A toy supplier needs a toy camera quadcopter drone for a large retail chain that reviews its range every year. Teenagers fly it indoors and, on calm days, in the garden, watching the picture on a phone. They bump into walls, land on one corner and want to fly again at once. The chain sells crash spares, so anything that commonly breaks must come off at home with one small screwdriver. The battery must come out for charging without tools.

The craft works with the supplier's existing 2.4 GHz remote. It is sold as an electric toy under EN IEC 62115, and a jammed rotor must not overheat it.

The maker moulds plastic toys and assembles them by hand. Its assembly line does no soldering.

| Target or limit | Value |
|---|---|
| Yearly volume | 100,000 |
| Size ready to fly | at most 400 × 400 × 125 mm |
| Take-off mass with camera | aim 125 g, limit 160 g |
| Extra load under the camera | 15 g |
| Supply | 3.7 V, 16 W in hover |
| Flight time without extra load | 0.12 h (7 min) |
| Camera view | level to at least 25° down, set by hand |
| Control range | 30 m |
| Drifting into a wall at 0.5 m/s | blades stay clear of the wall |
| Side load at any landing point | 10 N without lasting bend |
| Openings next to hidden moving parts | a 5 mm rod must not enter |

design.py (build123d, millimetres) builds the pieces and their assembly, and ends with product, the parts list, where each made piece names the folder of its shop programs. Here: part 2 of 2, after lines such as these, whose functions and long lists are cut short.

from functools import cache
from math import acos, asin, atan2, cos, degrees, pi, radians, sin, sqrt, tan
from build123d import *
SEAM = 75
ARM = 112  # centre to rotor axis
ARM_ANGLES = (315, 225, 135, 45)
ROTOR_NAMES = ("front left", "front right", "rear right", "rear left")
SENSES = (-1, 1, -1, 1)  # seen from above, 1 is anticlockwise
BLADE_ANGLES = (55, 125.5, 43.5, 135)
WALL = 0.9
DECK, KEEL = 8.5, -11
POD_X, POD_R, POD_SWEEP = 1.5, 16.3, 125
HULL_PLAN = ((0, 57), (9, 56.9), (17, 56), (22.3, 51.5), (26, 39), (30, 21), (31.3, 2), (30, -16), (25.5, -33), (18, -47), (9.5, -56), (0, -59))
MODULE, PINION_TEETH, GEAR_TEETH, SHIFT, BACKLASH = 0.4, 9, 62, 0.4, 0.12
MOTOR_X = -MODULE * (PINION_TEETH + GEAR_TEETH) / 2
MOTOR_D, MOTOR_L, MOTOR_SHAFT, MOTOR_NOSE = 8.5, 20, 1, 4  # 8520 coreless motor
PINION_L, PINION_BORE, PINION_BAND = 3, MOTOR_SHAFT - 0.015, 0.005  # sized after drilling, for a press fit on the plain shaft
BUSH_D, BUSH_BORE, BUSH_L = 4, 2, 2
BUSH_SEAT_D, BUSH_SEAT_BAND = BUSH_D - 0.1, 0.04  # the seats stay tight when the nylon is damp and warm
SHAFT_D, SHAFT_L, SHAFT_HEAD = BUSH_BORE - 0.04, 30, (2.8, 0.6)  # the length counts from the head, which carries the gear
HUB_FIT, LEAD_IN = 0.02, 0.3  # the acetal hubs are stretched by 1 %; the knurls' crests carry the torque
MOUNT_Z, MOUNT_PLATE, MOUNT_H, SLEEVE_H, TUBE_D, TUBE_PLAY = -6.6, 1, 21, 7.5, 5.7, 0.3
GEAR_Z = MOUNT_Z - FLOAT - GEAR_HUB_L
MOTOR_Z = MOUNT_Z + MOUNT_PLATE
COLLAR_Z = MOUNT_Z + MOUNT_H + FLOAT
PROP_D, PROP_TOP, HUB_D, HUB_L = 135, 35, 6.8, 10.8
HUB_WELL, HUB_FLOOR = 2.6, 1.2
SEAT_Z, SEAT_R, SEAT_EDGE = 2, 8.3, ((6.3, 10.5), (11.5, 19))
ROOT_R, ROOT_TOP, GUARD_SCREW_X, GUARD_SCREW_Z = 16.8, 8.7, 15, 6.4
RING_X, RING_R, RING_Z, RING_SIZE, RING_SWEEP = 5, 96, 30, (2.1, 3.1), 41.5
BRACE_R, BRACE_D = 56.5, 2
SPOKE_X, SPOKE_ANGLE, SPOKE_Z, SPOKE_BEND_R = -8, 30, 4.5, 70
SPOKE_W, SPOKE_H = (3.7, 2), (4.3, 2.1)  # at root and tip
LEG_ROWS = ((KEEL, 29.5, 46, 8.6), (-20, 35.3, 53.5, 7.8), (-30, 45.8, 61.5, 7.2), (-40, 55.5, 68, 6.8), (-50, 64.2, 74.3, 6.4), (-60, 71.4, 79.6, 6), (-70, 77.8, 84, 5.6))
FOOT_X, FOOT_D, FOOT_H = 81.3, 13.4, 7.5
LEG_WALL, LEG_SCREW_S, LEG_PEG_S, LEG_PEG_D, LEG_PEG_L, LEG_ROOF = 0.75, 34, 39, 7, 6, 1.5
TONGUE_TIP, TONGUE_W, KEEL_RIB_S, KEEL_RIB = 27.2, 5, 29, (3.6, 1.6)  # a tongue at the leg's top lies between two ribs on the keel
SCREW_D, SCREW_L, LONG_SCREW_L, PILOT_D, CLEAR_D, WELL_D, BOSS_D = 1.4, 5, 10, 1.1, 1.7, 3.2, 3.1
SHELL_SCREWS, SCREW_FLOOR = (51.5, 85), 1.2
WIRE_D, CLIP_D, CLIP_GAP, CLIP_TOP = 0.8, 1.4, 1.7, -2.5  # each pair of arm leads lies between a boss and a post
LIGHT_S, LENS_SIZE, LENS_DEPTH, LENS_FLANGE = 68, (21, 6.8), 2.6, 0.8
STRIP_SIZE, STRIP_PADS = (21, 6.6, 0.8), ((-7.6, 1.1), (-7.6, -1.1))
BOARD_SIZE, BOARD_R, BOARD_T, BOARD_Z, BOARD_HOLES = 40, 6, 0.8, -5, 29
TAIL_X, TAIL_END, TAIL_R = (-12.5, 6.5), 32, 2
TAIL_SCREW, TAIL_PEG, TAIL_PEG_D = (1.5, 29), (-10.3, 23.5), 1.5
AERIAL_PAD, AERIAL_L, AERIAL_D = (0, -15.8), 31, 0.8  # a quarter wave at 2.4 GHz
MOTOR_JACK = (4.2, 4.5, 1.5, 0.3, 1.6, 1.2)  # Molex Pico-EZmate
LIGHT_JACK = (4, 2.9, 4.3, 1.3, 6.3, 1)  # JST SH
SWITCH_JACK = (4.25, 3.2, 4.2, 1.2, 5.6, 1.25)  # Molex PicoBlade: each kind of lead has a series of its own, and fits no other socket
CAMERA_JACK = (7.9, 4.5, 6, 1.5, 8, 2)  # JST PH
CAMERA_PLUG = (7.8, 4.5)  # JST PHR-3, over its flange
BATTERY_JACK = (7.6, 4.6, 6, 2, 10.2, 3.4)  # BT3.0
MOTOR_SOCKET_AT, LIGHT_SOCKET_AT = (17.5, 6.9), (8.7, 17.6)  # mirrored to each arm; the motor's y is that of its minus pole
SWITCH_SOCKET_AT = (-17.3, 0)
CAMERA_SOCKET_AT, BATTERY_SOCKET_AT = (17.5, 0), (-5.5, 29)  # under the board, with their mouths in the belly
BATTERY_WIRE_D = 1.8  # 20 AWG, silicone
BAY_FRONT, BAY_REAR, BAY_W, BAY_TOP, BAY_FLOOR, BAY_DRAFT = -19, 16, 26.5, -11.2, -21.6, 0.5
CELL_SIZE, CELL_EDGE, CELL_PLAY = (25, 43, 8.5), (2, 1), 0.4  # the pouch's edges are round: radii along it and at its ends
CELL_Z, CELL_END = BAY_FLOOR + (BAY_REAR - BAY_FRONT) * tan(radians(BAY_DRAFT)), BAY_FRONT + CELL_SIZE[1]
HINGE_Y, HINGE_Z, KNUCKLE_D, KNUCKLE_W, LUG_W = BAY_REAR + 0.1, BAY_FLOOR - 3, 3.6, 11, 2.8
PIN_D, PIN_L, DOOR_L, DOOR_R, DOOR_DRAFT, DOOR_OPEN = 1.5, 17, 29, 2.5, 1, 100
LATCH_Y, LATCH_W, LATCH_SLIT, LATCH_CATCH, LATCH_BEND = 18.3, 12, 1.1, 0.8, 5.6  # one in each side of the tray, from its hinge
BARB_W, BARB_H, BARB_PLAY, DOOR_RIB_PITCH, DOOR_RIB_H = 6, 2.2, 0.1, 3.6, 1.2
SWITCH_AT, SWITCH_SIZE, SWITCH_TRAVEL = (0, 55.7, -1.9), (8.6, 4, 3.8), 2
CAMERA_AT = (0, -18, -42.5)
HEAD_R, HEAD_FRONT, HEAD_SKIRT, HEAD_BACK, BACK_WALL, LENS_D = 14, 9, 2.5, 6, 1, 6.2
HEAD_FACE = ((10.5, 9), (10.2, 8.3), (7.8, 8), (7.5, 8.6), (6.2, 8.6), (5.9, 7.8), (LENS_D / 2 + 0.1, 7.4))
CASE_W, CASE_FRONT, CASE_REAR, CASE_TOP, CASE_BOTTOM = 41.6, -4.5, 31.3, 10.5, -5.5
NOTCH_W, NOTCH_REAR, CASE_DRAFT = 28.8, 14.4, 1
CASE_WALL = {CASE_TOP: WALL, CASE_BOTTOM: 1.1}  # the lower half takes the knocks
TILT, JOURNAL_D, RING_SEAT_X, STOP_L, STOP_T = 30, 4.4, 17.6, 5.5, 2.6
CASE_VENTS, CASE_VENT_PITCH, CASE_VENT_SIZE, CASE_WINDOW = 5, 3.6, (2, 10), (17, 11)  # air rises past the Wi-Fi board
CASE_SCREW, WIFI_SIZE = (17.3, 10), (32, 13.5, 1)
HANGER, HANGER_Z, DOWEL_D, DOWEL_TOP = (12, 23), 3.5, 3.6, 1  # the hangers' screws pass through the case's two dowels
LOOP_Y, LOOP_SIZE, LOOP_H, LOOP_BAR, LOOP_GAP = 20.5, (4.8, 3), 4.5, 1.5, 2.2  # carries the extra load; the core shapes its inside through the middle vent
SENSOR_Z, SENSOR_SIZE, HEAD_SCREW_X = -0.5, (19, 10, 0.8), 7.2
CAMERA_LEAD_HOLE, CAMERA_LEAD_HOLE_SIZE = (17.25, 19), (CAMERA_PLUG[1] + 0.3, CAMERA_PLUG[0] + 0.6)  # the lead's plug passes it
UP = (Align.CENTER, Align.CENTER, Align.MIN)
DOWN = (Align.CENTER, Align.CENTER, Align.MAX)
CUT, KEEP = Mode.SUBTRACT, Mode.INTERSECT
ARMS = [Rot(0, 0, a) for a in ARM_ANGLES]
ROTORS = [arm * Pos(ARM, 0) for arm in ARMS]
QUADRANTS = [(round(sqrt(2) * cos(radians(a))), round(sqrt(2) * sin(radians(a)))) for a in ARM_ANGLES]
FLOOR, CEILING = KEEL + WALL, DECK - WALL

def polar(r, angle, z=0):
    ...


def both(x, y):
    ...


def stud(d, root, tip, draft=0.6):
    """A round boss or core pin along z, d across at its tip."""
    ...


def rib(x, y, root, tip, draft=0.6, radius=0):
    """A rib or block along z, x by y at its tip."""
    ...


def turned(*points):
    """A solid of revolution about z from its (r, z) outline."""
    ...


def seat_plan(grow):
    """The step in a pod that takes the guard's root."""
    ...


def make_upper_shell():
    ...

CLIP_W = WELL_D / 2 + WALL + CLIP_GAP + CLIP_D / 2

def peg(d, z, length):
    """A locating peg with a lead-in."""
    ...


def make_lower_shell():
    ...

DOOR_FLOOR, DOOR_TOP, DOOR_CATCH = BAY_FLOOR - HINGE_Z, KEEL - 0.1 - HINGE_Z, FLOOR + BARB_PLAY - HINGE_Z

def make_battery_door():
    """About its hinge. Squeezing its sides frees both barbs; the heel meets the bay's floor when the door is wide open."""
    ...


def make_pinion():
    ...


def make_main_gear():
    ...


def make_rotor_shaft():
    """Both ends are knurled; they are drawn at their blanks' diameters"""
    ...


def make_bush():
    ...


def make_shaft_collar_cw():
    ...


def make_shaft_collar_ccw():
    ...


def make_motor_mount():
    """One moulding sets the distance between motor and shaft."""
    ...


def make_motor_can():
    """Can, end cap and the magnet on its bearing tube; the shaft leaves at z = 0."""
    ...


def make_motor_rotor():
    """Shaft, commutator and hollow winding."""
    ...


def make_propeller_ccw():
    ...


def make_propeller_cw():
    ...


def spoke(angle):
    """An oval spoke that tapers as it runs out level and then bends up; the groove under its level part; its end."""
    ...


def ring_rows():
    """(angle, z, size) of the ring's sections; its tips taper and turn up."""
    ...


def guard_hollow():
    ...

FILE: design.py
def guard_well():
    return Pos(GUARD_SCREW_X, 0) * stud(WELL_D - 0.2, ROOT_TOP + 1, GUARD_SCREW_Z).fuse(stud(CLEAR_D, GUARD_SCREW_Z, SEAT_Z, 0))


@cache
def make_guard():
    def section(angle, z, size):
        plane = Plane(Vector(RING_X, 0) + polar(RING_R, angle, z), x_dir=(0, 0, 1), z_dir=polar(1, angle + 90))
        return Wire([Edge.make_ellipse(size * RING_SIZE[1] / 2, size * RING_SIZE[0] / 2, plane)])

    with BuildPart() as guard:
        with Locations((POD_X, 0)):
            add(stud(2 * ROOT_R - 0.3, SEAT_Z, ROOT_TOP, 1))
        fillet(guard.edges().sort_by(Axis.Z)[-1], 1.2)
        with BuildPart(mode=KEEP) as root:
            extrude(seat_plan(-0.1).moved(Pos(0, 0, SEAT_Z)), amount=ROOT_TOP, taper=0.6)
            chamfer(root.faces().sort_by(Axis.Z)[0].edges(), LEAD_IN)  # clears the cove in the seat
        for angle in (-SPOKE_ANGLE, 0, SPOKE_ANGLE):
            rod, groove, end = spoke(angle)
            add(rod)
            add(groove, mode=CUT)
            with Locations(end):
                Sphere(SPOKE_H[1] / 2 + 0.15)
        add(guard_hollow(), mode=CUT)
        add(guard_well(), mode=CUT)
        sweep_to = SPOKE_ANGLE + degrees(asin((RING_X - SPOKE_X) * sin(radians(SPOKE_ANGLE)) / BRACE_R))
        with BuildSketch(Plane((RING_X, 0, SPOKE_Z), x_dir=polar(1, -sweep_to), z_dir=polar(1, -sweep_to - 90))):
            with Locations(Location((BRACE_R, 0), 90)):
                Circle(BRACE_D / 2)
        revolve(axis=Axis((RING_X, 0, 0), (0, 0, 1)), revolution_arc=2 * sweep_to)
        tip = ring_rows()
        level = [(tip[0][0] * k / 19, RING_Z, 1) for k in range(-18, 19)]
        add(Solid.make_loft([section(*row) for row in [(-a, z, s) for a, z, s in tip[::-1]] + level + tip]))
    return guard.part


def leg_channel():
    """The leg is cored out from its inner side."""
    rows = [(KEEL - 1, LEG_ROWS[0][1] + 0.8, LEG_ROWS[0][2] + 0.8, LEG_ROWS[0][3] - 0.4), *LEG_ROWS[1:-1], (-SEAM + FOOT_H + 0.5, 73.2, 82.8, 5.2)]
    with BuildPart() as channel:
        for z, inner, outer, width in rows:
            end, half = outer - 1.7 * LEG_WALL, width / 2 - LEG_WALL - 0.15
            lip = inner + 0.29 * (outer - inner)
            bend = max(end - 3 * half, lip + 0.5)
            mouth = half + (bend - lip) / 80
            with BuildSketch(Plane.XY.offset(z)):
                with BuildLine():
                    Polyline((bend, half), (lip, mouth), (lip, 5), (0, 6), (0, -6), (lip, -5), (lip, -mouth), (bend, -half))
                    Spline((bend, half), (end, 0), (bend, -half), tangents=((1, -0.02), (-1, -0.02)))
                make_face()
        loft()
        split(bisect_by=Plane((LEG_SCREW_S + 1, 0, KEEL - LEG_ROOF), z_dir=(tan(radians(0.6)), 0, 1)), keep=Keep.BOTTOM)
    return channel.part


def foot_cup():
    return Pos(FOOT_X, 0, -SEAM) * turned((0, 0), (4.3, 0), (4.2, 4.2), (2.2, 6.3), (0, 6.3))


def leg_holes():
    return [Pos(LEG_SCREW_S, 0) * stud(CLEAR_D, KEEL, KEEL - LEG_ROOF - 0.1, 0), Pos(LEG_PEG_S, 0) * stud(LEG_PEG_D - 3, KEEL + LEG_PEG_L, KEEL - 0.2)]


@cache
def leg_outside():
    r = FOOT_D / 2
    with BuildPart() as leg:
        for z, inner, outer, width in LEG_ROWS:
            with BuildSketch(Plane.XY.offset(z)):
                with Locations(((inner + outer) / 2, 0)):
                    Ellipse((outer - inner) / 2, width / 2)
        loft()
        with BuildSketch(Plane((FOOT_X, 0, -SEAM), x_dir=(1, 0, 0), z_dir=(0, -1, 0))):
            with BuildLine():
                Polyline((r - 3.6, FOOT_H), (0, FOOT_H), (0, 0), (r - 1.7, 0))
                Spline((r - 1.7, 0), (r, 2), (r - 1.1, 4.5), (r - 3.6, FOOT_H))
            make_face()
        revolve(axis=Axis((FOOT_X, 0, 0), (0, 0, 1)))
        with BuildSketch(Plane.XY.offset(KEEL)):  # the tongue
            root, half = LEG_SCREW_S - 1, TONGUE_W / 2
            Polygon((TONGUE_TIP, 0.05 - half), (root, -half), (root, half), (TONGUE_TIP, half - 0.05), align=None)
        extrude(amount=-LEG_ROOF)
        with Locations((LEG_PEG_S, 0)):
            add(stud(LEG_PEG_D, KEEL, KEEL + LEG_PEG_L))
        chamfer(leg.faces().sort_by(Axis.Z)[-1].edges(), LEAD_IN)
        add(leg_holes(), mode=CUT)
    return leg.part


@cache
def make_leg():
    with BuildPart() as leg:
        add(leg_outside())
        add([leg_channel(), foot_cup()], mode=CUT)
    return leg.part


# ---------------------------------------------------------------- lights and boards

def lens_trough(wall, top):
    with BuildPart() as trough:
        add(rib(LENS_SIZE[0] - 2 * wall - 0.2, LENS_SIZE[1] - 2 * wall - 0.2, top, wall - LENS_DEPTH, 2, LENS_SIZE[1] / 2 - wall - 0.15))
        fillet(trough.faces().sort_by(Axis.Z)[0].edges(), 1.4 - wall)
    return trough.part


@cache
def make_light_lens():
    with BuildPart() as lens:
        add(lens_trough(0, 0))
        with BuildSketch():
            RectangleRounded(LENS_SIZE[0] + 2.4, LENS_SIZE[1] + 2, 3)
        extrude(amount=LENS_FLANGE)
        with GridLocations(0, STRIP_SIZE[1] + 1.2, 1, 2):
            add(rib(10, 0.8, LENS_FLANGE, LENS_FLANGE + STRIP_SIZE[2], 3))
        add(lens_trough(0.85, LENS_FLANGE), mode=CUT)
    return lens.part


@cache
def make_light_strip():
    with BuildPart() as strip:
        with BuildSketch():
            RectangleRounded(*STRIP_SIZE[:2], 1)
        extrude(amount=STRIP_SIZE[2])
    return strip.part


def board_corners():
    """(x, y, radius) round the flight board."""
    half, (left, right) = BOARD_SIZE / 2, TAIL_X
    return [(-half, -half, BOARD_R), (half, -half, BOARD_R), (half, half, BOARD_R), (right, half, 1), (right, TAIL_END, TAIL_R), (left, TAIL_END, TAIL_R), (left, half, 1), (-half, half, BOARD_R)]


BOARD_SCREWS = [(sx * BOARD_HOLES / 2, sy * BOARD_HOLES / 2) for sx, sy in QUADRANTS] + [TAIL_SCREW]
MOTOR_SOCKETS = [Location((sx * MOTOR_SOCKET_AT[0], sy * MOTOR_SOCKET_AT[1] - sx * MOTOR_JACK[5] / 2, BOARD_T), 90 * sx) for sx, sy in QUADRANTS]
LIGHT_SOCKETS = [Location((sx * LIGHT_SOCKET_AT[0], sy * LIGHT_SOCKET_AT[1], BOARD_T), 90 - 90 * sy) for sx, sy in QUADRANTS]
SWITCH_SOCKET = Location((*SWITCH_SOCKET_AT, BOARD_T), 90)
CAMERA_SOCKET, BATTERY_SOCKET = Location(CAMERA_SOCKET_AT, -90) * Rot(180, 0, 0), Location(BATTERY_SOCKET_AT, 180) * Rot(180, 0, 0)


@cache
def make_flight_board():
    with BuildPart() as board:
        with BuildSketch() as plan:
            Polygon(*[corner[:2] for corner in board_corners()], align=None)
            for x, y, radius in board_corners():
                fillet(plan.vertices().sort_by_distance((x, y, 0))[0], radius)
            with Locations(*BOARD_SCREWS, TAIL_PEG):
                Circle(CLEAR_D / 2, mode=CUT)
        extrude(amount=BOARD_T)
    return board.part


# ---------------------------------------------------------------- camera

def head_room():
    r = HEAD_R - WALL - 0.2
    with BuildPart() as room:
        add(turned((0, -HEAD_SKIRT), (r, -HEAD_SKIRT), (r - 0.15, 6.6), (r - 1.2, HEAD_FRONT - 1.1), (10.9, HEAD_FRONT - 1.1), (10.6, 7.35), (6.4, 6.9), (LENS_D / 2 + 0.1, 6.45), (0, 6.45)))
        with Locations(*both(HEAD_SCREW_X, 0)):
            add(stud(BOSS_D, HEAD_FRONT, SENSOR_Z + SENSOR_SIZE[2]), mode=CUT)
            add(stud(PILOT_D, SENSOR_Z, 6, 0))
    return room.part


@cache
def make_camera_head():
    """Looks along +z and turns about x; the lug on each trunnion ends the tilt."""
    with BuildPart() as head:
        with BuildSketch(Plane.XZ):
            with BuildLine():
                Polyline((HEAD_R - 2.2, HEAD_FRONT), *HEAD_FACE, (HEAD_FACE[-1][0], -HEAD_SKIRT), (HEAD_R - 0.2, -HEAD_SKIRT), (HEAD_R, 0), (HEAD_R - 0.2, HEAD_FRONT - 2))
                RadiusArc((HEAD_R - 0.2, HEAD_FRONT - 2), (HEAD_R - 2.2, HEAD_FRONT), -2.1)
            make_face()
        revolve(axis=Axis.Z)
        for side in (1, -1):
            with Locations(Plane((0, 0, 0), x_dir=(0, 0, 1), z_dir=(side, 0, 0))):
                add(turned((0, HEAD_R - 0.8), (JOURNAL_D / 2, HEAD_R - 0.8), (JOURNAL_D / 2, RING_SEAT_X - 0.6), (1.55, RING_SEAT_X - 0.6), (1.55, RING_SEAT_X + 0.6), (1.85, RING_SEAT_X + 0.6), (1.85, RING_SEAT_X + 1.2), (1.4, RING_SEAT_X + 1.6), (0, RING_SEAT_X + 1.6)))
            with Locations((side * (NOTCH_W / 2 + 0.5), 0)):
                add(rib(1.6, STOP_T, 0, -STOP_L))
            with Locations((side * HEAD_R, 0)):
                add(rib(1.4, STOP_T - 0.2, 0, -HEAD_SKIRT))
        add(head_room(), mode=CUT)
    return head.part


def head_back_wells():
    return [Pos(x, y) * stud(WELL_D, -HEAD_BACK - 1, SENSOR_Z - 0.9).fuse(stud(CLEAR_D, SENSOR_Z - 0.9, SENSOR_Z, 0)) for x, y in both(HEAD_SCREW_X, 0)]


@cache
def make_head_back():
    """Closes the head and clamps the sensor."""
    r, lip, edge = HEAD_R - 0.25, HEAD_R - WALL - 0.35, -HEAD_SKIRT - 0.1
    with BuildPart() as back:
        add(turned((0, -HEAD_BACK), (r - 1.6, -HEAD_BACK), (r, edge - 0.9), (r, edge), (lip, edge), (lip - 0.1, edge + 1.2), (lip - 1.05, edge + 1.2), (lip - 1.1, edge - 1.4), (r - 2.4, BACK_WALL - HEAD_BACK), (0, BACK_WALL - HEAD_BACK)))
        with Locations(*both(HEAD_SCREW_X, 0)):
            add(stud(WELL_D + 2 * WALL, 0.3 - HEAD_BACK, SENSOR_Z))
        add(head_back_wells(), mode=CUT)
        add(rib(6, 3, -HEAD_BACK, BACK_WALL - HEAD_BACK, 0, 1.2), mode=CUT)
    return back.part


def case_body(height, wall=0):
    """Half of the camera's case, forked round the head. With a wall: the room inside."""
    way = height / abs(height)
    with BuildPart() as body:
        with BuildSketch():
            with Locations((0, (CASE_FRONT + CASE_REAR) / 2)):
                RectangleRounded(CASE_W - 2 * wall, CASE_REAR - CASE_FRONT - 2 * wall, 3 - wall)
        extrude(amount=height - wall * way, taper=CASE_DRAFT)
        fillet(body.faces().sort_by(Axis.Z)[-1 if way > 0 else 0].edges(), 1.5 - wall)
        add(rib(NOTCH_W + 2 * wall, 2 * (NOTCH_REAR + wall), 1.2 * height, 0, 2.2 if way > 0 else 0.6, 2 + wall), mode=CUT)
    return body.part


def case_notches():
    """Seats of the trunnions and their rings, the sector for the stop lugs, and the ways of the sensor's cable and the camera's lead."""
    swing = Vector(cos(radians(TILT)), sin(radians(TILT)))
    face = Vector(-swing.Y, swing.X) * (STOP_T / 2 + 0.02)
    with BuildPart() as notches:
        Cylinder(JOURNAL_D / 2 + 0.13, 2 * RING_SEAT_X + 3.6, rotation=(0, 90, 0))
        with BuildSketch(Plane.YZ):
            reach = STOP_L + 0.5
            Polygon((0, -STOP_T / 2 - 0.02), (reach + 0.3, -STOP_T / 2 - 0.02), (reach + 0.3, 0.5), tuple(swing * reach + face)[:2], tuple(face)[:2], align=None)
        extrude(amount=NOTCH_W / 2 + 1.6, both=True)
        with Locations((0, NOTCH_REAR, 1.4)):
            Box(7, 4, 2.8)
        with Locations(CAMERA_LEAD_HOLE):
            add(rib(*CAMERA_LEAD_HOLE_SIZE, CASE_TOP - 2, CASE_TOP + 1, 0, 0.5))
    return notches.part


@cache
def case_room(height):
    way = height / abs(height)
    with BuildPart() as room:
        add(case_body(height, CASE_WALL[height]))
        with Locations(*both(RING_SEAT_X, 0)):
            add(rib(1.4, 2 * -CASE_FRONT - 1, height, 0), mode=CUT)
        with Locations(*both(*CASE_SCREW)):
            add(stud(BOSS_D, height, 0) if way > 0 else rib(6.6, WELL_D + 2 * WALL, height, 0), mode=CUT)
            add(rib(6.6, WALL, height, 0), mode=CUT)
            if way > 0:
                add(stud(PILOT_D, 0, SCREW_L, 0))
        with Locations(*both(*HANGER)):
            add(stud(DOWEL_D + 2 * WALL, height, 0 if way > 0 else -WIFI_SIZE[2]), mode=CUT)
            if way > 0:
                add(stud(DOWEL_D + 0.15, 0, DOWEL_TOP + 0.3))
    return room.part


def case_dowels():
    """Two hollow dowels of the lower half pass through the Wi-Fi board and locate the upper half."""
    return [Pos(*at) * peg(DOWEL_D, -WIFI_SIZE[2], WIFI_SIZE[2] + DOWEL_TOP) for at in both(*HANGER)]


def case_openings(height):
    way = height / abs(height)
    outer, inner = height + way, height - way * CASE_WALL[height]
    if way > 0:
        sockets = [Pos(*at) * stud(BOSS_D + 0.3, outer, HANGER_Z).fuse(stud(CLEAR_D, HANGER_Z, DOWEL_TOP + 0.3, 0)) for at in both(*HANGER)]
        return [Pos(0, HANGER[1]) * rib(*CASE_WINDOW, outer, inner, 0, 2), *sockets]
    vents = [Pos(0, HANGER[1]) * at * rib(*CASE_VENT_SIZE, outer, inner, 0, 0.9) for at in GridLocations(CASE_VENT_PITCH, 0, CASE_VENTS, 1)]
    wells = [Pos(*at) * stud(WELL_D, height - 1, seat - SCREW_FLOOR).fuse(stud(CLEAR_D, seat - SCREW_FLOOR, top, 0))
             for place, seat, top in ((CASE_SCREW, 0, 0), (HANGER, -WIFI_SIZE[2], DOWEL_TOP)) for at in both(*place)]
    loop = Pos(0, LOOP_Y) * rib(LOOP_GAP, LOOP_SIZE[1] + 0.6, inner + 0.3, height - LOOP_H + LOOP_BAR)
    return vents + wells + [loop]


def case_half(height):
    with BuildPart() as half:
        add(case_body(height))
        add([case_room(height), case_notches()], mode=CUT)
        if height < 0:
            add(case_dowels())
            with Locations((0, LOOP_Y)):
                add(rib(*LOOP_SIZE, height + 0.5, height - LOOP_H))
        add(case_openings(height), mode=CUT)
    return half.part


@cache
def make_camera_case_top():
    return case_half(CASE_TOP)


@cache
def make_camera_case_bottom():
    return case_half(CASE_BOTTOM)


# ---------------------------------------------------------------- bought parts, by their outer sizes

@cache
def make_screw(length):
    with BuildPart() as screw:
        r = SCREW_D / 2
        add(turned((0, -length), (0.15, -length), (r, 1.12 - length), (r, 0), (1.33, 0), (1.33, 0.68), (0.9, 1.16), (0, 1.16)))
        with Locations((0, 0, 1.16)):
            with PolarLocations(0, 2, 0, 180):
                Box(1.5, 0.35, 0.7, align=DOWN, mode=CUT)
    return screw.part


def make_hinge_pin():
    """A straight knurl at one end bites into the lug."""
    with BuildPart() as pin:
        Cylinder((PIN_D - 0.02) / 2, PIN_L - LUG_W, align=UP)
        chamfer(pin.edges().sort_by(Axis.Z)[0], 0.15)
        with BuildSketch(Plane.XY.offset(PIN_L)):
            Polygon(*[tuple(polar(PIN_D / 2 + 0.04 * (-1) ** k, 15 * k))[:2] for k in range(24)], align=None)
        extrude(amount=-LUG_W)
    return pin.part


def make_friction_ring():
    with BuildPart() as ring:
        Torus(2, 0.5)
    return ring.part


def make_aerial():
    rise, bend = 2, 3
    with BuildPart() as aerial:
        with BuildLine(Plane.YZ):
            FilletPolyline((0, 0), (0, rise + bend), (rise - bend + bend * pi / 2 - AERIAL_L, rise + bend), radius=bend)
        with BuildSketch():
            Circle(AERIAL_D / 2)
        sweep()
    return aerial.part


def make_battery():
    with BuildPart() as cell:
        Box(*CELL_SIZE, align=UP)
        fillet(cell.edges().filter_by(Axis.Y), CELL_EDGE[0])
        fillet(cell.faces().filter_by(Plane.XZ).edges(), CELL_EDGE[1])
    return cell.part


@cache
def make_socket(jack):
    """A shrouded header on the board at z = 0; the gap in one wall keys its plug."""
    wide, deep, high, floor, *_ = jack
    with BuildPart() as socket:
        Box(wide, deep, high, align=UP)
        with Locations((0, 0, floor)):
            Box(wide - 1, deep - 1, high, align=UP, mode=CUT)
        with Locations((0, -deep / 2, floor)):
            Box(wide / 2 + 0.2, 1, high, align=UP, mode=CUT)
    return socket.part


@cache
def make_plug(jack):
    wide, deep, _, floor, mated, _ = jack
    with BuildPart() as plug:
        with Locations((0, 0, floor)):
            Box(wide - 0.96, deep - 1, mated - floor, align=UP)
        with Locations((0, 0.5 - deep / 2, floor)):
            Box(wide / 2 + 0.1, 1, mated - floor, align=UP)
    return plug.part


def make_camera_plug():
    _, _, high, _, mated, _ = CAMERA_JACK
    with BuildPart() as plug:
        add(make_plug(CAMERA_JACK))
        with Locations((0, 0, high)):
            Box(*CAMERA_PLUG, mated - high, align=UP)
    return plug.part


def make_switch_body():
    wide, deep, high = SWITCH_SIZE
    with BuildPart() as body:
        Box(wide, deep, high, align=(Align.CENTER, Align.MAX, Align.CENTER))
        with Locations((0, -1.2)):
            Box(4 + SWITCH_TRAVEL, 1.6, 2.6, mode=CUT)
        Box(1.7 + SWITCH_TRAVEL, 1, 1.6, mode=CUT)
        with Locations((0, -deep - 1)):
            with GridLocations(2.54, 0, 3, 1):
                Box(0.6, 2, 0.4)
    return body.part


def make_switch_knob():
    with BuildPart() as knob:
        with Locations((0, -1.2)):
            Box(4, 1.5, 2.5)
        with Locations((0, 1.5)):
            Box(1.5, 5, 1.5)
    return knob.part


def make_camera_sensor():
    with BuildPart() as sensor:
        Box(*SENSOR_SIZE, align=UP)
        Box(8, 8, 4.5, align=UP)
        Cylinder(LENS_D / 2, 8.2, align=UP)
        with Locations((0, 0, 8.2)):
            Cone(1.2, 2.2, 0.6, align=DOWN, mode=CUT)
        with Locations(*both(HEAD_SCREW_X, 0)):
            Hole(CLEAR_D / 2)
    return sensor.part


def make_wifi_module():
    with BuildPart() as module:
        Box(*WIFI_SIZE, align=DOWN)
        with Locations((-3, 0.5)):
            Box(10, 10, 1.6, align=UP)
        with Locations((5.6, 1)):
            Box(6, 6, 1, align=UP)
        with Locations(*both(HANGER[0], 0)):
            Hole(DOWEL_D / 2 + 0.1)
    return module.part


if __name__ == "__main__":
    body = Pos(0, 0, SEAM)
    arms, rotors = [body * arm for arm in ARMS], [body * rotor for rotor in ROTORS]
    hubs = [rotor * Rot(0, 0, blade - arm) for rotor, blade, arm in zip(rotors, BLADE_ANGLES, ARM_ANGLES)]
    motors = [rotor * Pos(MOTOR_X, 0, MOTOR_Z) for rotor in rotors]
    lights = [arm * Pos(LIGHT_S, 0, FLOOR) for arm in arms]
    camera = body * Pos(*CAMERA_AT)
    head = camera * Rot(90, 0, 0)
    hinge = body * Pos(0, HINGE_Y, HINGE_Z)
    board = body * Pos(0, 0, BOARD_Z)
    flip = Rot(180, 0, 0)
    screw, long_screw, ring = make_screw(SCREW_L), make_screw(LONG_SCREW_L), make_friction_ring()
    strip_place = Pos(0, 0, LENS_FLANGE + STRIP_SIZE[2]) * flip
    assembly = Compound(children=[
        body * make_lower_shell(),  # Lower shell-1
        body * make_upper_shell(),  # Upper shell-1
        *[rotor * Pos(0, 0, MOUNT_Z) * make_motor_mount() for rotor in rotors],  # Motor mount
        *[rotor * Pos(0, 0, MOUNT_Z + z) * make_bush() for z in (0, MOUNT_H - BUSH_L) for rotor in rotors],  # Bush
        *[motor * make_motor_can() for motor in motors[::2]],  # Motor can CW
        *[motor * make_motor_can() for motor in motors[1::2]],  # Motor can CCW
        *[motor * make_motor_rotor() for motor in motors[::2]],  # Motor rotor CW
        *[motor * make_motor_rotor() for motor in motors[1::2]],  # Motor rotor CCW
        *[motor * Pos(0, 0, -MOTOR_NOSE) * Rot(0, 0, 180) * make_pinion() for motor in motors],  # Pinion
        *[rotor * Pos(0, 0, GEAR_Z) * make_main_gear() for rotor in rotors],  # Main gear
        *[rotor * Pos(0, 0, GEAR_Z) * make_rotor_shaft() for rotor in rotors],  # Rotor shaft
        *[hub * Pos(0, 0, COLLAR_Z) * make_shaft_collar_cw() for hub in hubs[::2]],  # Shaft collar CW
        *[hub * Pos(0, 0, COLLAR_Z) * make_shaft_collar_ccw() for hub in hubs[1::2]],  # Shaft collar CCW
        *[hub * Pos(0, 0, PROP_TOP) * make_propeller_cw() for hub in hubs[::2]],  # Propeller CW
        *[hub * Pos(0, 0, PROP_TOP) * make_propeller_ccw() for hub in hubs[1::2]],  # Propeller CCW
        *[hub * Pos(0, 0, PROP_TOP - HUB_WELL) * screw for hub in hubs],  # Propeller screw
        *[rotor * make_guard() for rotor in rotors],  # Guard
        *[rotor * Pos(GUARD_SCREW_X, 0, GUARD_SCREW_Z) * long_screw for rotor in rotors],  # Guard screw
        *[arm * make_leg() for arm in arms],  # Leg
        *[arm * Pos(LEG_SCREW_S, 0, KEEL - LEG_ROOF) * flip * screw for arm in arms],  # Leg screw
        *[arm * Pos(s, 0, -SCREW_FLOOR) * flip * screw for s in SHELL_SCREWS for arm in arms],  # Shell screw
        *[light * make_light_lens() for light in lights[:2]],  # Front lens
        *[light * make_light_lens() for light in lights[2:]],  # Rear lens
        *[light * strip_place * make_light_strip() for light in lights[:2]],  # Green light strip
        *[light * strip_place * make_light_strip() for light in lights[2:]],  # Red light strip
        board * make_flight_board(),  # Flight board-1
        board * Pos(*AERIAL_PAD, BOARD_T) * make_aerial(),  # Aerial-1
        *[board * Pos(*at, BOARD_T) * screw for at in BOARD_SCREWS],  # Board screw
        *[board * place * make_socket(MOTOR_JACK) for place in MOTOR_SOCKETS],  # Motor socket
        *[board * place * make_plug(MOTOR_JACK) for place in MOTOR_SOCKETS],  # Motor plug
        *[board * place * make_socket(LIGHT_JACK) for place in LIGHT_SOCKETS],  # Light socket
        *[board * place * make_plug(LIGHT_JACK) for place in LIGHT_SOCKETS],  # Light plug
        board * SWITCH_SOCKET * make_socket(SWITCH_JACK),  # Switch socket-1
        board * SWITCH_SOCKET * make_plug(SWITCH_JACK),  # Switch plug-1
        board * CAMERA_SOCKET * make_socket(CAMERA_JACK),  # Camera socket-1
        board * CAMERA_SOCKET * make_camera_plug(),  # Camera plug-1
        board * BATTERY_SOCKET * make_socket(BATTERY_JACK),  # Battery socket-1
        board * BATTERY_SOCKET * make_plug(BATTERY_JACK),  # Battery plug-1
        body * Pos(*SWITCH_AT) * make_switch_body(),  # Power switch-1
        body * Pos(*SWITCH_AT) * Pos(SWITCH_TRAVEL / 2, 0) * make_switch_knob(),  # Switch knob-1
        body * Pos(0, BAY_FRONT + CELL_SIZE[1] / 2, CELL_Z) * make_battery(),  # Battery-1
        hinge * make_battery_door(),  # Battery door-1
        hinge * Rot(0, 90, 0) * Pos(0, 0, -PIN_L / 2) * make_hinge_pin(),  # Hinge pin-1
        camera * make_camera_case_top(),  # Camera case top-1
        camera * make_camera_case_bottom(),  # Camera case bottom-1
        *[camera * Pos(*at, -WIFI_SIZE[2] - SCREW_FLOOR) * flip * long_screw for at in both(*HANGER)],  # Hanger screw
        *[camera * Pos(*at, -SCREW_FLOOR) * flip * screw for at in both(*CASE_SCREW)],  # Case screw
        camera * Pos(0, HANGER[1]) * make_wifi_module(),  # Wi-Fi module-1
        head * make_camera_head(),  # Camera head-1
        head * make_head_back(),  # Head back-1
        head * Pos(0, 0, SENSOR_Z) * make_camera_sensor(),  # Camera sensor-1
        *[head * Pos(*at, SENSOR_Z - 0.9) * flip * screw for at in both(HEAD_SCREW_X, 0)],  # Head screw
        *[camera * Pos(*at) * Rot(0, 90, 0) * ring for at in both(RING_SEAT_X, 0)],  # Friction ring
    ])

    RED, BLACK = "#d8241c plastic", "#2e2e30 plastic"
    # A motor's hand is its sense seen from the shaft's end. Shaft down and behind one mesh, it is also its propeller's sense seen from above.
    MOTOR = {hand: f"8520 coreless brushed motor {hand} 3.7 V 8 W, 16000 rpm/V, 0.55 ohm, 1 mm shaft" for hand in ("CW", "CCW")}
    MOTOR_LEADS = {"CW": ("red", "blue"), "CCW": ("white", "black")}  # plus, minus
    SWITCH = "slide switch SS12D00 0.5 A with detent"
    FOUR = range(1, 5)
    ABOVE, BELOW, AFT = [0, 0, 1], [0, 0, -1], [0, 1, 0]
    hands = ["CCW" if sense > 0 else "CW" for sense in SENSES]
    propellers, collars, cans, armatures = ([f"{name} {hand}-{k // 2 + 1}" for k, hand in enumerate(hands)] for name in ("Propeller", "Shaft collar", "Motor can", "Motor rotor"))
    lenses = ["Front lens-1", "Front lens-2", "Rear lens-1", "Rear lens-2"]
    strips = ["Green light strip-1", "Green light strip-2", "Red light strip-1", "Red light strip-2"]
    # name: copies, type, grams of socket and plug
    CONNECTORS = {"Motor": (4, "Molex Pico-EZmate, 2 poles, 3 A, keyed", 0.03, 0.02), "Light": (4, "JST SH, 2 poles, 1 A, keyed", 0.05, 0.03),
                  "Switch": (1, "Molex PicoBlade, 2 poles, 1 A, keyed", 0.05, 0.03), "Camera": (1, "JST PH, 3 poles, 2 A, keyed", 0.13, 0.12),
                  "Battery": (1, "BT3.0, 2 poles, 15 A, keyed", 0.4, 0.35)}
    pairs = [(f"{name} socket-{k + 1}", f"{name} plug-{k + 1}") for name, (count, *_) in CONNECTORS.items() for k in range(count)]
    latches = {"left latch": 1, "right latch": -1}
    squeezed = {latch: LATCH_BEND for latch in latches}
    unplugged = BOARD_Z - BATTERY_JACK[3] - BAY_FLOOR + 1  # the plug is then under the cell's way

    def copies(name, count):
        return [f"{name}-{k + 1}" for k in range(count)]

    def made(folder, material, finish):
        return {"folder": folder, "material": material, "finish": finish}

    def put(names, way, travel):
        return {"put": [names] if isinstance(names, str) else names, "from": way, "travel": travel}

    def lead(d, colour, *points):
        """A wire through (point, heading) pairs, with heights from the seam."""
        short = lambda v: [round(n, 2) for n in v]
        return {"d": d, "finish": f"{colour} plastic", "through": [[on[0] if on else "frame", short(Vector(p) + Vector(0, 0, SEAM)), short(way)] for p, way, *on in points]}

    def pole(place, jack, side):
        """(point, heading) where a wire enters its plug: from the front of the low type, from the top of the others."""
        _, deep, _, floor, mated, pitch = jack
        spot, way = (Pos(side * pitch, -deep / 2, (floor + mated) / 2), (0, 1, 0)) if jack == MOTOR_JACK else (Pos(side * pitch, 0, mated), (0, 0, -1))
        return (Pos(0, 0, BOARD_Z) * place * spot).position, (place * Pos(way)).position - place.position

    def bend(u, z, radius, start, end):
        """(u, z, heading in u, heading in z) every 45 degrees along an upright arc about (u, z)."""
        way = 1 if end > start else -1
        turns = [radians(angle) for angle in range(start, end + way, 45 * way)]
        return [(u + radius * cos(t), z + radius * sin(t), -way * sin(t), way * cos(t)) for t in turns]

    def arm_leads(k):
        """The motor's pair arches over its end cap and runs down one side of the arm, the light's pair down the other."""
        sx, sy = QUADRANTS[k]
        at = lambda x, y, z: Vector(sx * x, sy * y, z)
        on_arm = lambda s, w, z: at((s + w) / sqrt(2), (s - w) / sqrt(2), z)  # w counts toward the side of the craft
        away, beside, inward = polar(1, 150), polar(1, 60), on_arm(-1, 0, 0)
        lane, low = CLIP_W - (CLIP_D + CLIP_GAP) / 2, CLIP_TOP - 1.5
        wires = []
        for side, colour in zip((-0.5, 0.5), MOTOR_LEADS[hands[k]]):
            apart = side * sx * sy
            over = lambda r, z: on_arm(*tuple(Vector(ARM + MOTOR_X, 0, z) + away * r - beside * apart))
            arch = [(over(r, z), on_arm(*tuple(away * dr + Vector(0, 0, dz)))) for r, z, dr, dz in [*bend(2.25, MOTOR_Z + MOTOR_L, 2.65, 180, 0), (5.7, low + 3.4, 0, -1)]]
            end, way = pole(MOTOR_SOCKETS[k], MOTOR_JACK, side)
            wires.append(lead(WIRE_D, colour, *arch, *[(on_arm(s, lane - apart * WIRE_D, low), inward) for s in (ARM + MOTOR_X - 8.5, *SHELL_SCREWS[::-1])],
                              (at(30 - apart, 19, -2.5), at(-0.3, -1, 0)), (end, way)))
        for side, (x, y), colour in zip((-0.5, 0.5), STRIP_PADS, ("yellow", "grey")):
            end, way = pole(LIGHT_SOCKETS[k], LIGHT_JACK, side)
            wires.append(lead(WIRE_D, colour, (on_arm(LIGHT_S + x, y * sx * sy, FLOOR + LENS_FLANGE + STRIP_SIZE[2]), ABOVE), (on_arm(SHELL_SCREWS[0], -lane - side * sx * sy * WIRE_D, low), inward),
                              (on_arm(42, -lane - side * sx * sy, low + 1), on_arm(-1, 0, 0.3)), (end + at(2, 4, 4), at(-0.5, -1, 0)), (end, way)))
        return wires

    def cell_lead(side, colour):
        """It leaves the cell's end, turns in the door's tray and rises into the plug."""
        end, way = pole(BATTERY_SOCKET, BATTERY_JACK, side)
        r = 3 * BATTERY_WIRE_D + 0.1
        low, far = end.Z - r, end.Y + r
        wide = r + (BATTERY_JACK[5] + BATTERY_WIRE_D + 0.1) / 2 * (side > 0)
        return lead(BATTERY_WIRE_D, colour, ((end.X + 2 * wide, CELL_END, CELL_Z + CELL_SIZE[2] / 2), AFT, "battery"),
                    *[((x, y, low), (dx, dy, 0), "battery") for x, y, dx, dy in bend(end.X + wide, far, wide, 0, 135)],
                    *[((end.X, y, z), (0, dy, dz), "battery plug") for y, z, dy, dz in bend(far, end.Z, r, 270, 180)])

    cy, cz = CAMERA_AT[1:]
    hole_x, hole_y = CAMERA_LEAD_HOLE[0], CAMERA_LEAD_HOLE[1] + cy

    product = {
        "name": "Stellar toy camera quadcopter drone",
        "yearly": 100000,
        "pieces": {
            "Lower shell": made("lower_shell", "ABS", RED),
            "Upper shell": made("upper_shell", "ABS", RED),
            "Battery door": made("battery_door", "ABS", RED),
            "Motor mount": made("motor_mount", "PA6", "white plastic"),
            "Bush": {"bought": f"oiled sintered bronze bush {BUSH_BORE} x {BUSH_D} x {BUSH_L}", "material": "sintered bronze", "finish": "bronze", "grams": 0.12},
            "Pinion": made("pinion", "brass C360", "brass"),
            "Main gear": made("main_gear", "acetal (POM)", "white plastic"),
            "Rotor shaft": made("rotor_shaft", "stainless steel 304", "stainless steel"),
            "Shaft collar CW": made("shaft_collar_cw", "acetal (POM)", BLACK),
            "Shaft collar CCW": made("shaft_collar_ccw", "acetal (POM)", BLACK),
            "Propeller CW": made("propeller_cw", "PP", BLACK),
            "Propeller CCW": made("propeller_ccw", "PP", BLACK),
            "Guard": made("guard", "PP", BLACK),
            "Leg": made("leg", "PP", RED),
            "Front lens": made("light_lens", "PS", "clear green"),
            "Rear lens": made("light_lens", "PS", "clear red"),
            # The three boards' colours are those of their solder masks
            "Green light strip": made("green_light_strip", "FR4", "white plastic"),
            "Red light strip": made("red_light_strip", "FR4", "white plastic"),
            "Flight board": made("flight_board", "FR4", "dark red plastic"),
            "Camera case top": made("camera_case_top", "ABS", RED),
            "Camera case bottom": made("camera_case_bottom", "ABS", RED),
            "Camera head": made("camera_head", "ABS", RED),
            "Head back": made("head_back", "ABS", RED),
            **{f"Motor can {hand}": {"bought": name, "material": "steel", "finish": "nickel", "grams": 4} for hand, name in MOTOR.items()},
            **{f"Motor rotor {hand}": {"bought": name, "material": "copper", "finish": "copper", "grams": 0.8} for hand, name in MOTOR.items()},
            "Battery": {"bought": "LiPo pouch cell 852543, 3.7 V 0.65 Ah 25C, with protection board", "material": "aluminium", "finish": "aluminium", "grams": 17},
            "Aerial": {"bought": f"tinned copper wire, insulated, {AERIAL_L} long", "material": "copper", "finish": "white plastic", "grams": 0.05},
            **{f"{name} {half}": {"bought": f"{half} {kind}", "material": "PA6", "finish": "white plastic", "grams": grams}
               for name, (_, kind, *weights) in CONNECTORS.items() for half, grams in zip(("socket", "plug"), weights)},
            "Power switch": {"bought": SWITCH, "material": "steel", "finish": "nickel", "grams": 0.25},
            "Switch knob": {"bought": SWITCH, "material": "acetal (POM)", "finish": BLACK, "grams": 0.05},
            "Camera sensor": {"bought": "VGA camera sensor module with fixed-focus lens, 3.3 V 0.1 W", "material": "PC", "finish": "black plastic", "grams": 0.9},
            "Wi-Fi module": {"bought": "Wi-Fi video circuit board 3.7 V 0.7 W with printed aerial", "material": "FR4", "finish": "green paint", "grams": 1.6},
            "Friction ring": {"bought": "ORING 3x1"},
            "Hinge pin": {"bought": f"knurled hinge pin {PIN_D} x {PIN_L}", "material": "steel", "finish": "nickel"},
            **{f"{name} screw": {"bought": f"TAPPING {SCREW_D}x{LONG_SCREW_L}"} for name in ("Guard", "Hanger")},
            **{f"{name} screw": {"bought": f"TAPPING {SCREW_D}x{SCREW_L}"} for name in ("Propeller", "Leg", "Shell", "Board", "Case", "Head")},
        },
        "bodies": {
            "frame": ["Lower shell-1"],
            **{f"{name} rotor": [f"Rotor shaft-{k}", f"Main gear-{k}", collars[k - 1], propellers[k - 1], f"Propeller screw-{k}"] for k, name in zip(FOUR, ROTOR_NAMES)},
            **{f"{name} motor": [armatures[k - 1], f"Pinion-{k}"] for k, name in zip(FOUR, ROTOR_NAMES)},
            "camera head": ["Camera head-1", "Head back-1", "Camera sensor-1", *copies("Head screw", 2), *copies("Friction ring", 2)],
            "door": ["Battery door-1"],
            "switch knob": ["Switch knob-1"],
            "battery": ["Battery-1"],
            "battery plug": ["Battery plug-1"],
        },
        "joins": [
            *[[f"Bush-{k + step}", f"Motor mount-{k}", "press"] for k in FOUR for step in (0, 4)],
            *[[a, b, "press"] for k in FOUR for a, b in ((cans[k - 1], f"Motor mount-{k}"), (f"Motor mount-{k}", "Lower shell-1"), (f"Pinion-{k}", armatures[k - 1]),
                                                         (f"Main gear-{k}", f"Rotor shaft-{k}"), (collars[k - 1], f"Rotor shaft-{k}"))],
            *[[lens, "Lower shell-1", "glue"] for lens in lenses],
            *[[strip, lens, "glue"] for strip, lens in zip(strips, lenses)],
            ["Aerial-1", "Flight board-1", "solder"],
            ["Hinge pin-1", "Lower shell-1", "press"],
            *[[socket, "Flight board-1", "solder"] for socket, _ in pairs],
            # The plugs are held by the grip of their contacts and come apart by hand
            *[[plug, socket, "press"] for socket, plug in pairs if plug != "Battery plug-1"],
        ],
        "joints": [
            *[{"name": f"{name} {part}", "type": "hinge", "on": "frame", "moves": f"{name} {part}", "at": tuple(place.position), "axis": [0, 0, sense]}
              for part, places in (("rotor", rotors), ("motor", motors)) for name, place, sense in zip(ROTOR_NAMES, places, SENSES)],
            {"name": "camera tilt", "type": "hinge", "on": "frame", "moves": "camera head", "at": tuple(camera.position), "axis": [1, 0, 0], "range": [0, TILT],
             "holds_by": ["Friction ring-1", "Camera case top-1"]},
            {"name": "door", "type": "hinge", "on": "frame", "moves": "door", "at": tuple(hinge.position), "axis": [-1, 0, 0], "range": [0, DOOR_OPEN],
             "after": squeezed, "holds_by": ["Battery door-1", "Lower shell-1"]},
            {"name": "power", "type": "slide", "on": "frame", "moves": "switch knob", "at": [SWITCH_AT[0], SWITCH_AT[1], SWITCH_AT[2] + SEAM], "axis": [-1, 0, 0], "range": [0, SWITCH_TRAVEL],
             "holds_by": ["Switch knob-1", "Power switch-1"]},
            # For charging, the door is swung down, the plug is pulled, and the cell is drawn out by its end, which stands clear of the bay.
            {"name": "battery", "type": "slide", "on": "frame", "moves": "battery", "at": [0, BAY_FRONT, SEAM + CELL_Z], "axis": AFT, "range": [0, HULL_PLAN[0][1] - BAY_FRONT],
             "after": {**squeezed, "door": DOOR_OPEN, "battery plug": unplugged}, "comes_out": True, "holds_by": ["Battery door-1", "Battery-1"]},
            {"name": "battery plug", "type": "slide", "on": "battery", "moves": "battery plug", "at": tuple((board * BATTERY_SOCKET).position), "axis": BELOW, "range": [0, unplugged],
             "after": {**squeezed, "door": DOOR_OPEN}, "comes_out": True, "holds_by": ["Battery plug-1", "Battery socket-1"]},
        ],
        "limbs": [{"name": latch, "of": "Battery door-1", "axis": [0, -side, 0], "range": [0, LATCH_BEND], "at": [side * (BAY_W + WALL) / 2, HINGE_Y + LATCH_Y, SEAM + BAY_FLOOR + 0.1],
                   "box": [[side * (BAY_W + WALL) / 2 + way * 3, LATCH_Y + way * (LATCH_W + LATCH_SLIT) / 2, z] for way, z in ((-1, DOOR_FLOOR + 0.1), (1, DOOR_CATCH + BARB_H + 1))]}
                  for latch, side in latches.items()],
        "stops": [
            {"joint": "camera tilt", "at": 0, "between": ["Camera head-1", "Camera case bottom-1"]},
            {"joint": "camera tilt", "at": TILT, "between": ["Camera head-1", "Camera case top-1"]},
            *[{"joint": "door", "at": at, "between": ["Battery door-1", "Lower shell-1"]} for at in (0, DOOR_OPEN)],
            {"joint": "battery", "at": 0, "between": ["Battery-1", "Lower shell-1"]},
            {"joint": "battery plug", "at": 0, "between": ["Battery plug-1", "Battery socket-1"]},
            *[{"joint": "power", "at": at, "between": ["Switch knob-1", "Power switch-1"]} for at in (0, SWITCH_TRAVEL)],
        ],
        "couples": [{"follows": f"{name} motor", "drive": f"{name} rotor", "ratio": -GEAR_TEETH / PINION_TEETH, "between": [f"Pinion-{k}", f"Main gear-{k}"]} for k, name in zip(FOUR, ROTOR_NAMES)],
        # The motor gives 0.6 mN m an ampere, and the mesh passes on 90 %. On 3.6 V it meets the blades' drag at 5,700 rpm, 7.1 mN m and 2.1 A;
        # the four rotors then lift 2.3 N, 1.6 times the craft's weight. Hover is 4,400 rpm and 4.2 mN m. The controller holds the peak to 2.3 A a motor.
        "drives": [{"joint": f"{name} rotor", "by": [can, armature], "rated": 0.007, "peak": 0.008, "speed": 34200, "brake": False} for name, can, armature in zip(ROTOR_NAMES, cans, armatures)],
        "tools": [{"on": "Camera case bottom-1", "at": [0, cy + LOOP_Y, SEAM + cz + CASE_BOTTOM - LOOP_H], "payload_kg": 0.015}],
        "balances": True,
        # Rails. VBAT: the cell, 3.7 V and 16 A at most, through its 20 AWG lead, the 15 A plug in J1 and the shunt R7: 4.1 A in hover, 8.8 A at full throttle, 9.6 A at peak.
        #        VSW: VBAT behind the power switch (on J8, a 1.25 mm socket that takes no light's plug), 0.35 A, for the regulator, the lights and the camera. No motor current passes the switch.
        #        +3V0: regulator U4, 40 mA, for the controller U1, the inertial sensor U2, the receiver U3 and the shunt's amplifier U5.
        # Motors: the main transistor Q6, 5 milliohm at most, passes VBAT to all four motors; it is on only while VSW is live and U1 holds it on.
        #        Q1 to Q4 switch that supply through each arm's motor pair (3 A sockets M1 to M4); with the power switch off their gates are pulled low.
        #        U1 reads the shunt through U5: it limits the current, and stops all four motors within 0.2 s when one is jammed, by Q6 as well as by Q1 to Q4.
        # Lights: Q5 switches VSW through each arm's light pair (J2 to J5).
        # Camera: VSW, ground and shutter from J6, whose mouth is in the belly, to the Wi-Fi module, which feeds the sensor by a flat cable.
        "cables": [
            *[wire for k in range(4) for wire in arm_leads(k)],
            cell_lead(-0.5, "red"), cell_lead(0.5, "black"),
            *[lead(WIRE_D, "orange", ((x, SWITCH_AT[1] - SWITCH_SIZE[1] - 2, SWITCH_AT[2]), (0, -1, 0)), ((x - 10, 30, 8), (-0.5, -1, 0.3)),
                   ((SWITCH_SOCKET_AT[0] + side, 6, 8), (-0.1, -1, -0.2)), pole(SWITCH_SOCKET, SWITCH_JACK, side)) for x, side in ((0, -0.5), (2.54, 0.5))],
            *[lead(WIRE_D, colour, ((WIFI_SIZE[0] / 2 - 0.8, hole_y - side, cz), ABOVE), ((hole_x, hole_y - side, cz + CASE_TOP), ABOVE), pole(CAMERA_SOCKET, CAMERA_JACK, side))
              for side, colour in zip((-1, 0, 1), ("red", "black", "yellow"))],
            # The sensor's flat cable sags behind the head, which is its slack for the tilt; d is its thickness
            lead(0.4, "orange", ((0, cy - SENSOR_Z, cz), AFT, "camera head"), ((0, cy + HEAD_BACK, cz), AFT, "camera head"), ((0, cy + HEAD_BACK + 3.8, cz - 1.4), AFT),
                 ((0, cy + NOTCH_REAR, cz + 1.4), AFT), ((0, cy + HANGER[1] - 4.5, cz + 1), AFT)),
        ],
        "order": [
            *[step for k in FOUR for step in (
                {"group": f"spindle {k}", "steps": [{"put": [f"Rotor shaft-{k}"]}, put(f"Main gear-{k}", ABOVE, SHAFT_L + 2)]},
                {"group": f"motor {k}", "steps": [{"put": [cans[k - 1], armatures[k - 1]]}, put(f"Pinion-{k}", BELOW, 6)]},
                {"group": f"drive {k}", "steps": [{"put": [f"Motor mount-{k}"]}, put(f"Bush-{k}", BELOW, 6), put(f"Bush-{k + 4}", ABOVE, 6),
                                                  put(f"@spindle {k}", BELOW, 35), put(collars[k - 1], ABOVE, 12), put(f"@motor {k}", ABOVE, 28)]})],
            {"group": "head", "steps": [{"put": ["Camera head-1"]}, put("Camera sensor-1", AFT, 18), put("Head back-1", AFT, 10), put(copies("Head screw", 2), AFT, 12),
                                        put("Friction ring-1", [1, 0, 0], 6), put("Friction ring-2", [-1, 0, 0], 6)]},
            {"group": "camera", "steps": [{"put": ["Camera case bottom-1"]}, put("Wi-Fi module-1", ABOVE, 8), put("@head", ABOVE, 22),
                                          put("Camera case top-1", ABOVE, 22), put(copies("Case screw", 2), BELOW, 15)]},
            {"group": "board", "steps": [{"put": ["Flight board-1"]}, put([*copies("Motor socket", 4), *copies("Light socket", 4), "Switch socket-1", "Aerial-1"], ABOVE, 5),
                                         put(["Camera socket-1", "Battery socket-1"], BELOW, 5)]},
            {"put": ["Lower shell-1"]},
            put(lenses, ABOVE, 18), put(strips, ABOVE, 15),
            put(["Power switch-1", "Switch knob-1"], ABOVE, 10),
            *[put(f"@drive {k}", ABOVE, 15) for k in FOUR],
            put("@board", ABOVE, 15), put(copies("Board screw", len(BOARD_SCREWS)), ABOVE, 12),
            put([*copies("Motor plug", 4), *copies("Light plug", 4), "Switch plug-1"], ABOVE, 10),
            put("Upper shell-1", ABOVE, 35), put(copies("Shell screw", 8), BELOW, 18),
            put(copies("Leg", 4), BELOW, 10), put(copies("Leg screw", 4), BELOW, 8),
            put("@camera", BELOW, 30), put(copies("Hanger screw", 2), BELOW, 18), put("Camera plug-1", BELOW, 8),
            put(copies("Guard", 4), ABOVE, 35), put(copies("Guard screw", 4), ABOVE, 15),
            put(propellers, ABOVE, 12), put(copies("Propeller screw", 4), ABOVE, 10),
            put("Battery-1", AFT, 85), put("Battery plug-1", BELOW, 16),
            {**put("Battery door-1", AFT, 45), "turn": {"at": tuple(hinge.position), "axis": [-1, 0, 0], "angle": 90}}, put("Hinge pin-1", [1, 0, 0], PIN_L + 3),
        ],
        "show": [
            {"light": True, "seconds": 0.5},
            {"move": {f"{name} rotor": 360 for name in ROTOR_NAMES}, "seconds": 1.5, "steady": True},
            {"move": {**{f"{name} rotor": 1440 for name in ROTOR_NAMES}, "camera tilt": TILT}, "seconds": 2, "steady": True},
            {"move": {**{f"{name} rotor": 2880 for name in ROTOR_NAMES}, "camera tilt": 0}, "seconds": 2, "steady": True},
        ],
        "tolerances": {
            "Motor mount": {"features": [{"at": [BUSH_SEAT_D / 2, 0, z], "size": [-BUSH_SEAT_BAND, BUSH_SEAT_BAND]} for z in (BUSH_L / 2, MOUNT_H - BUSH_L / 2)]},
            "Pinion": {"features": [{"at": [PINION_BORE / 2, 0, PINION_L / 2], "size": [0, PINION_BAND], "ra": 0.4}]},
        },
        "spec": {"size": [359, 359, SEAM + PROP_TOP], "grams": 125, "volts": 3.7, "watts": 16, "run_hours": 0.12, "use": "toy"},
    }
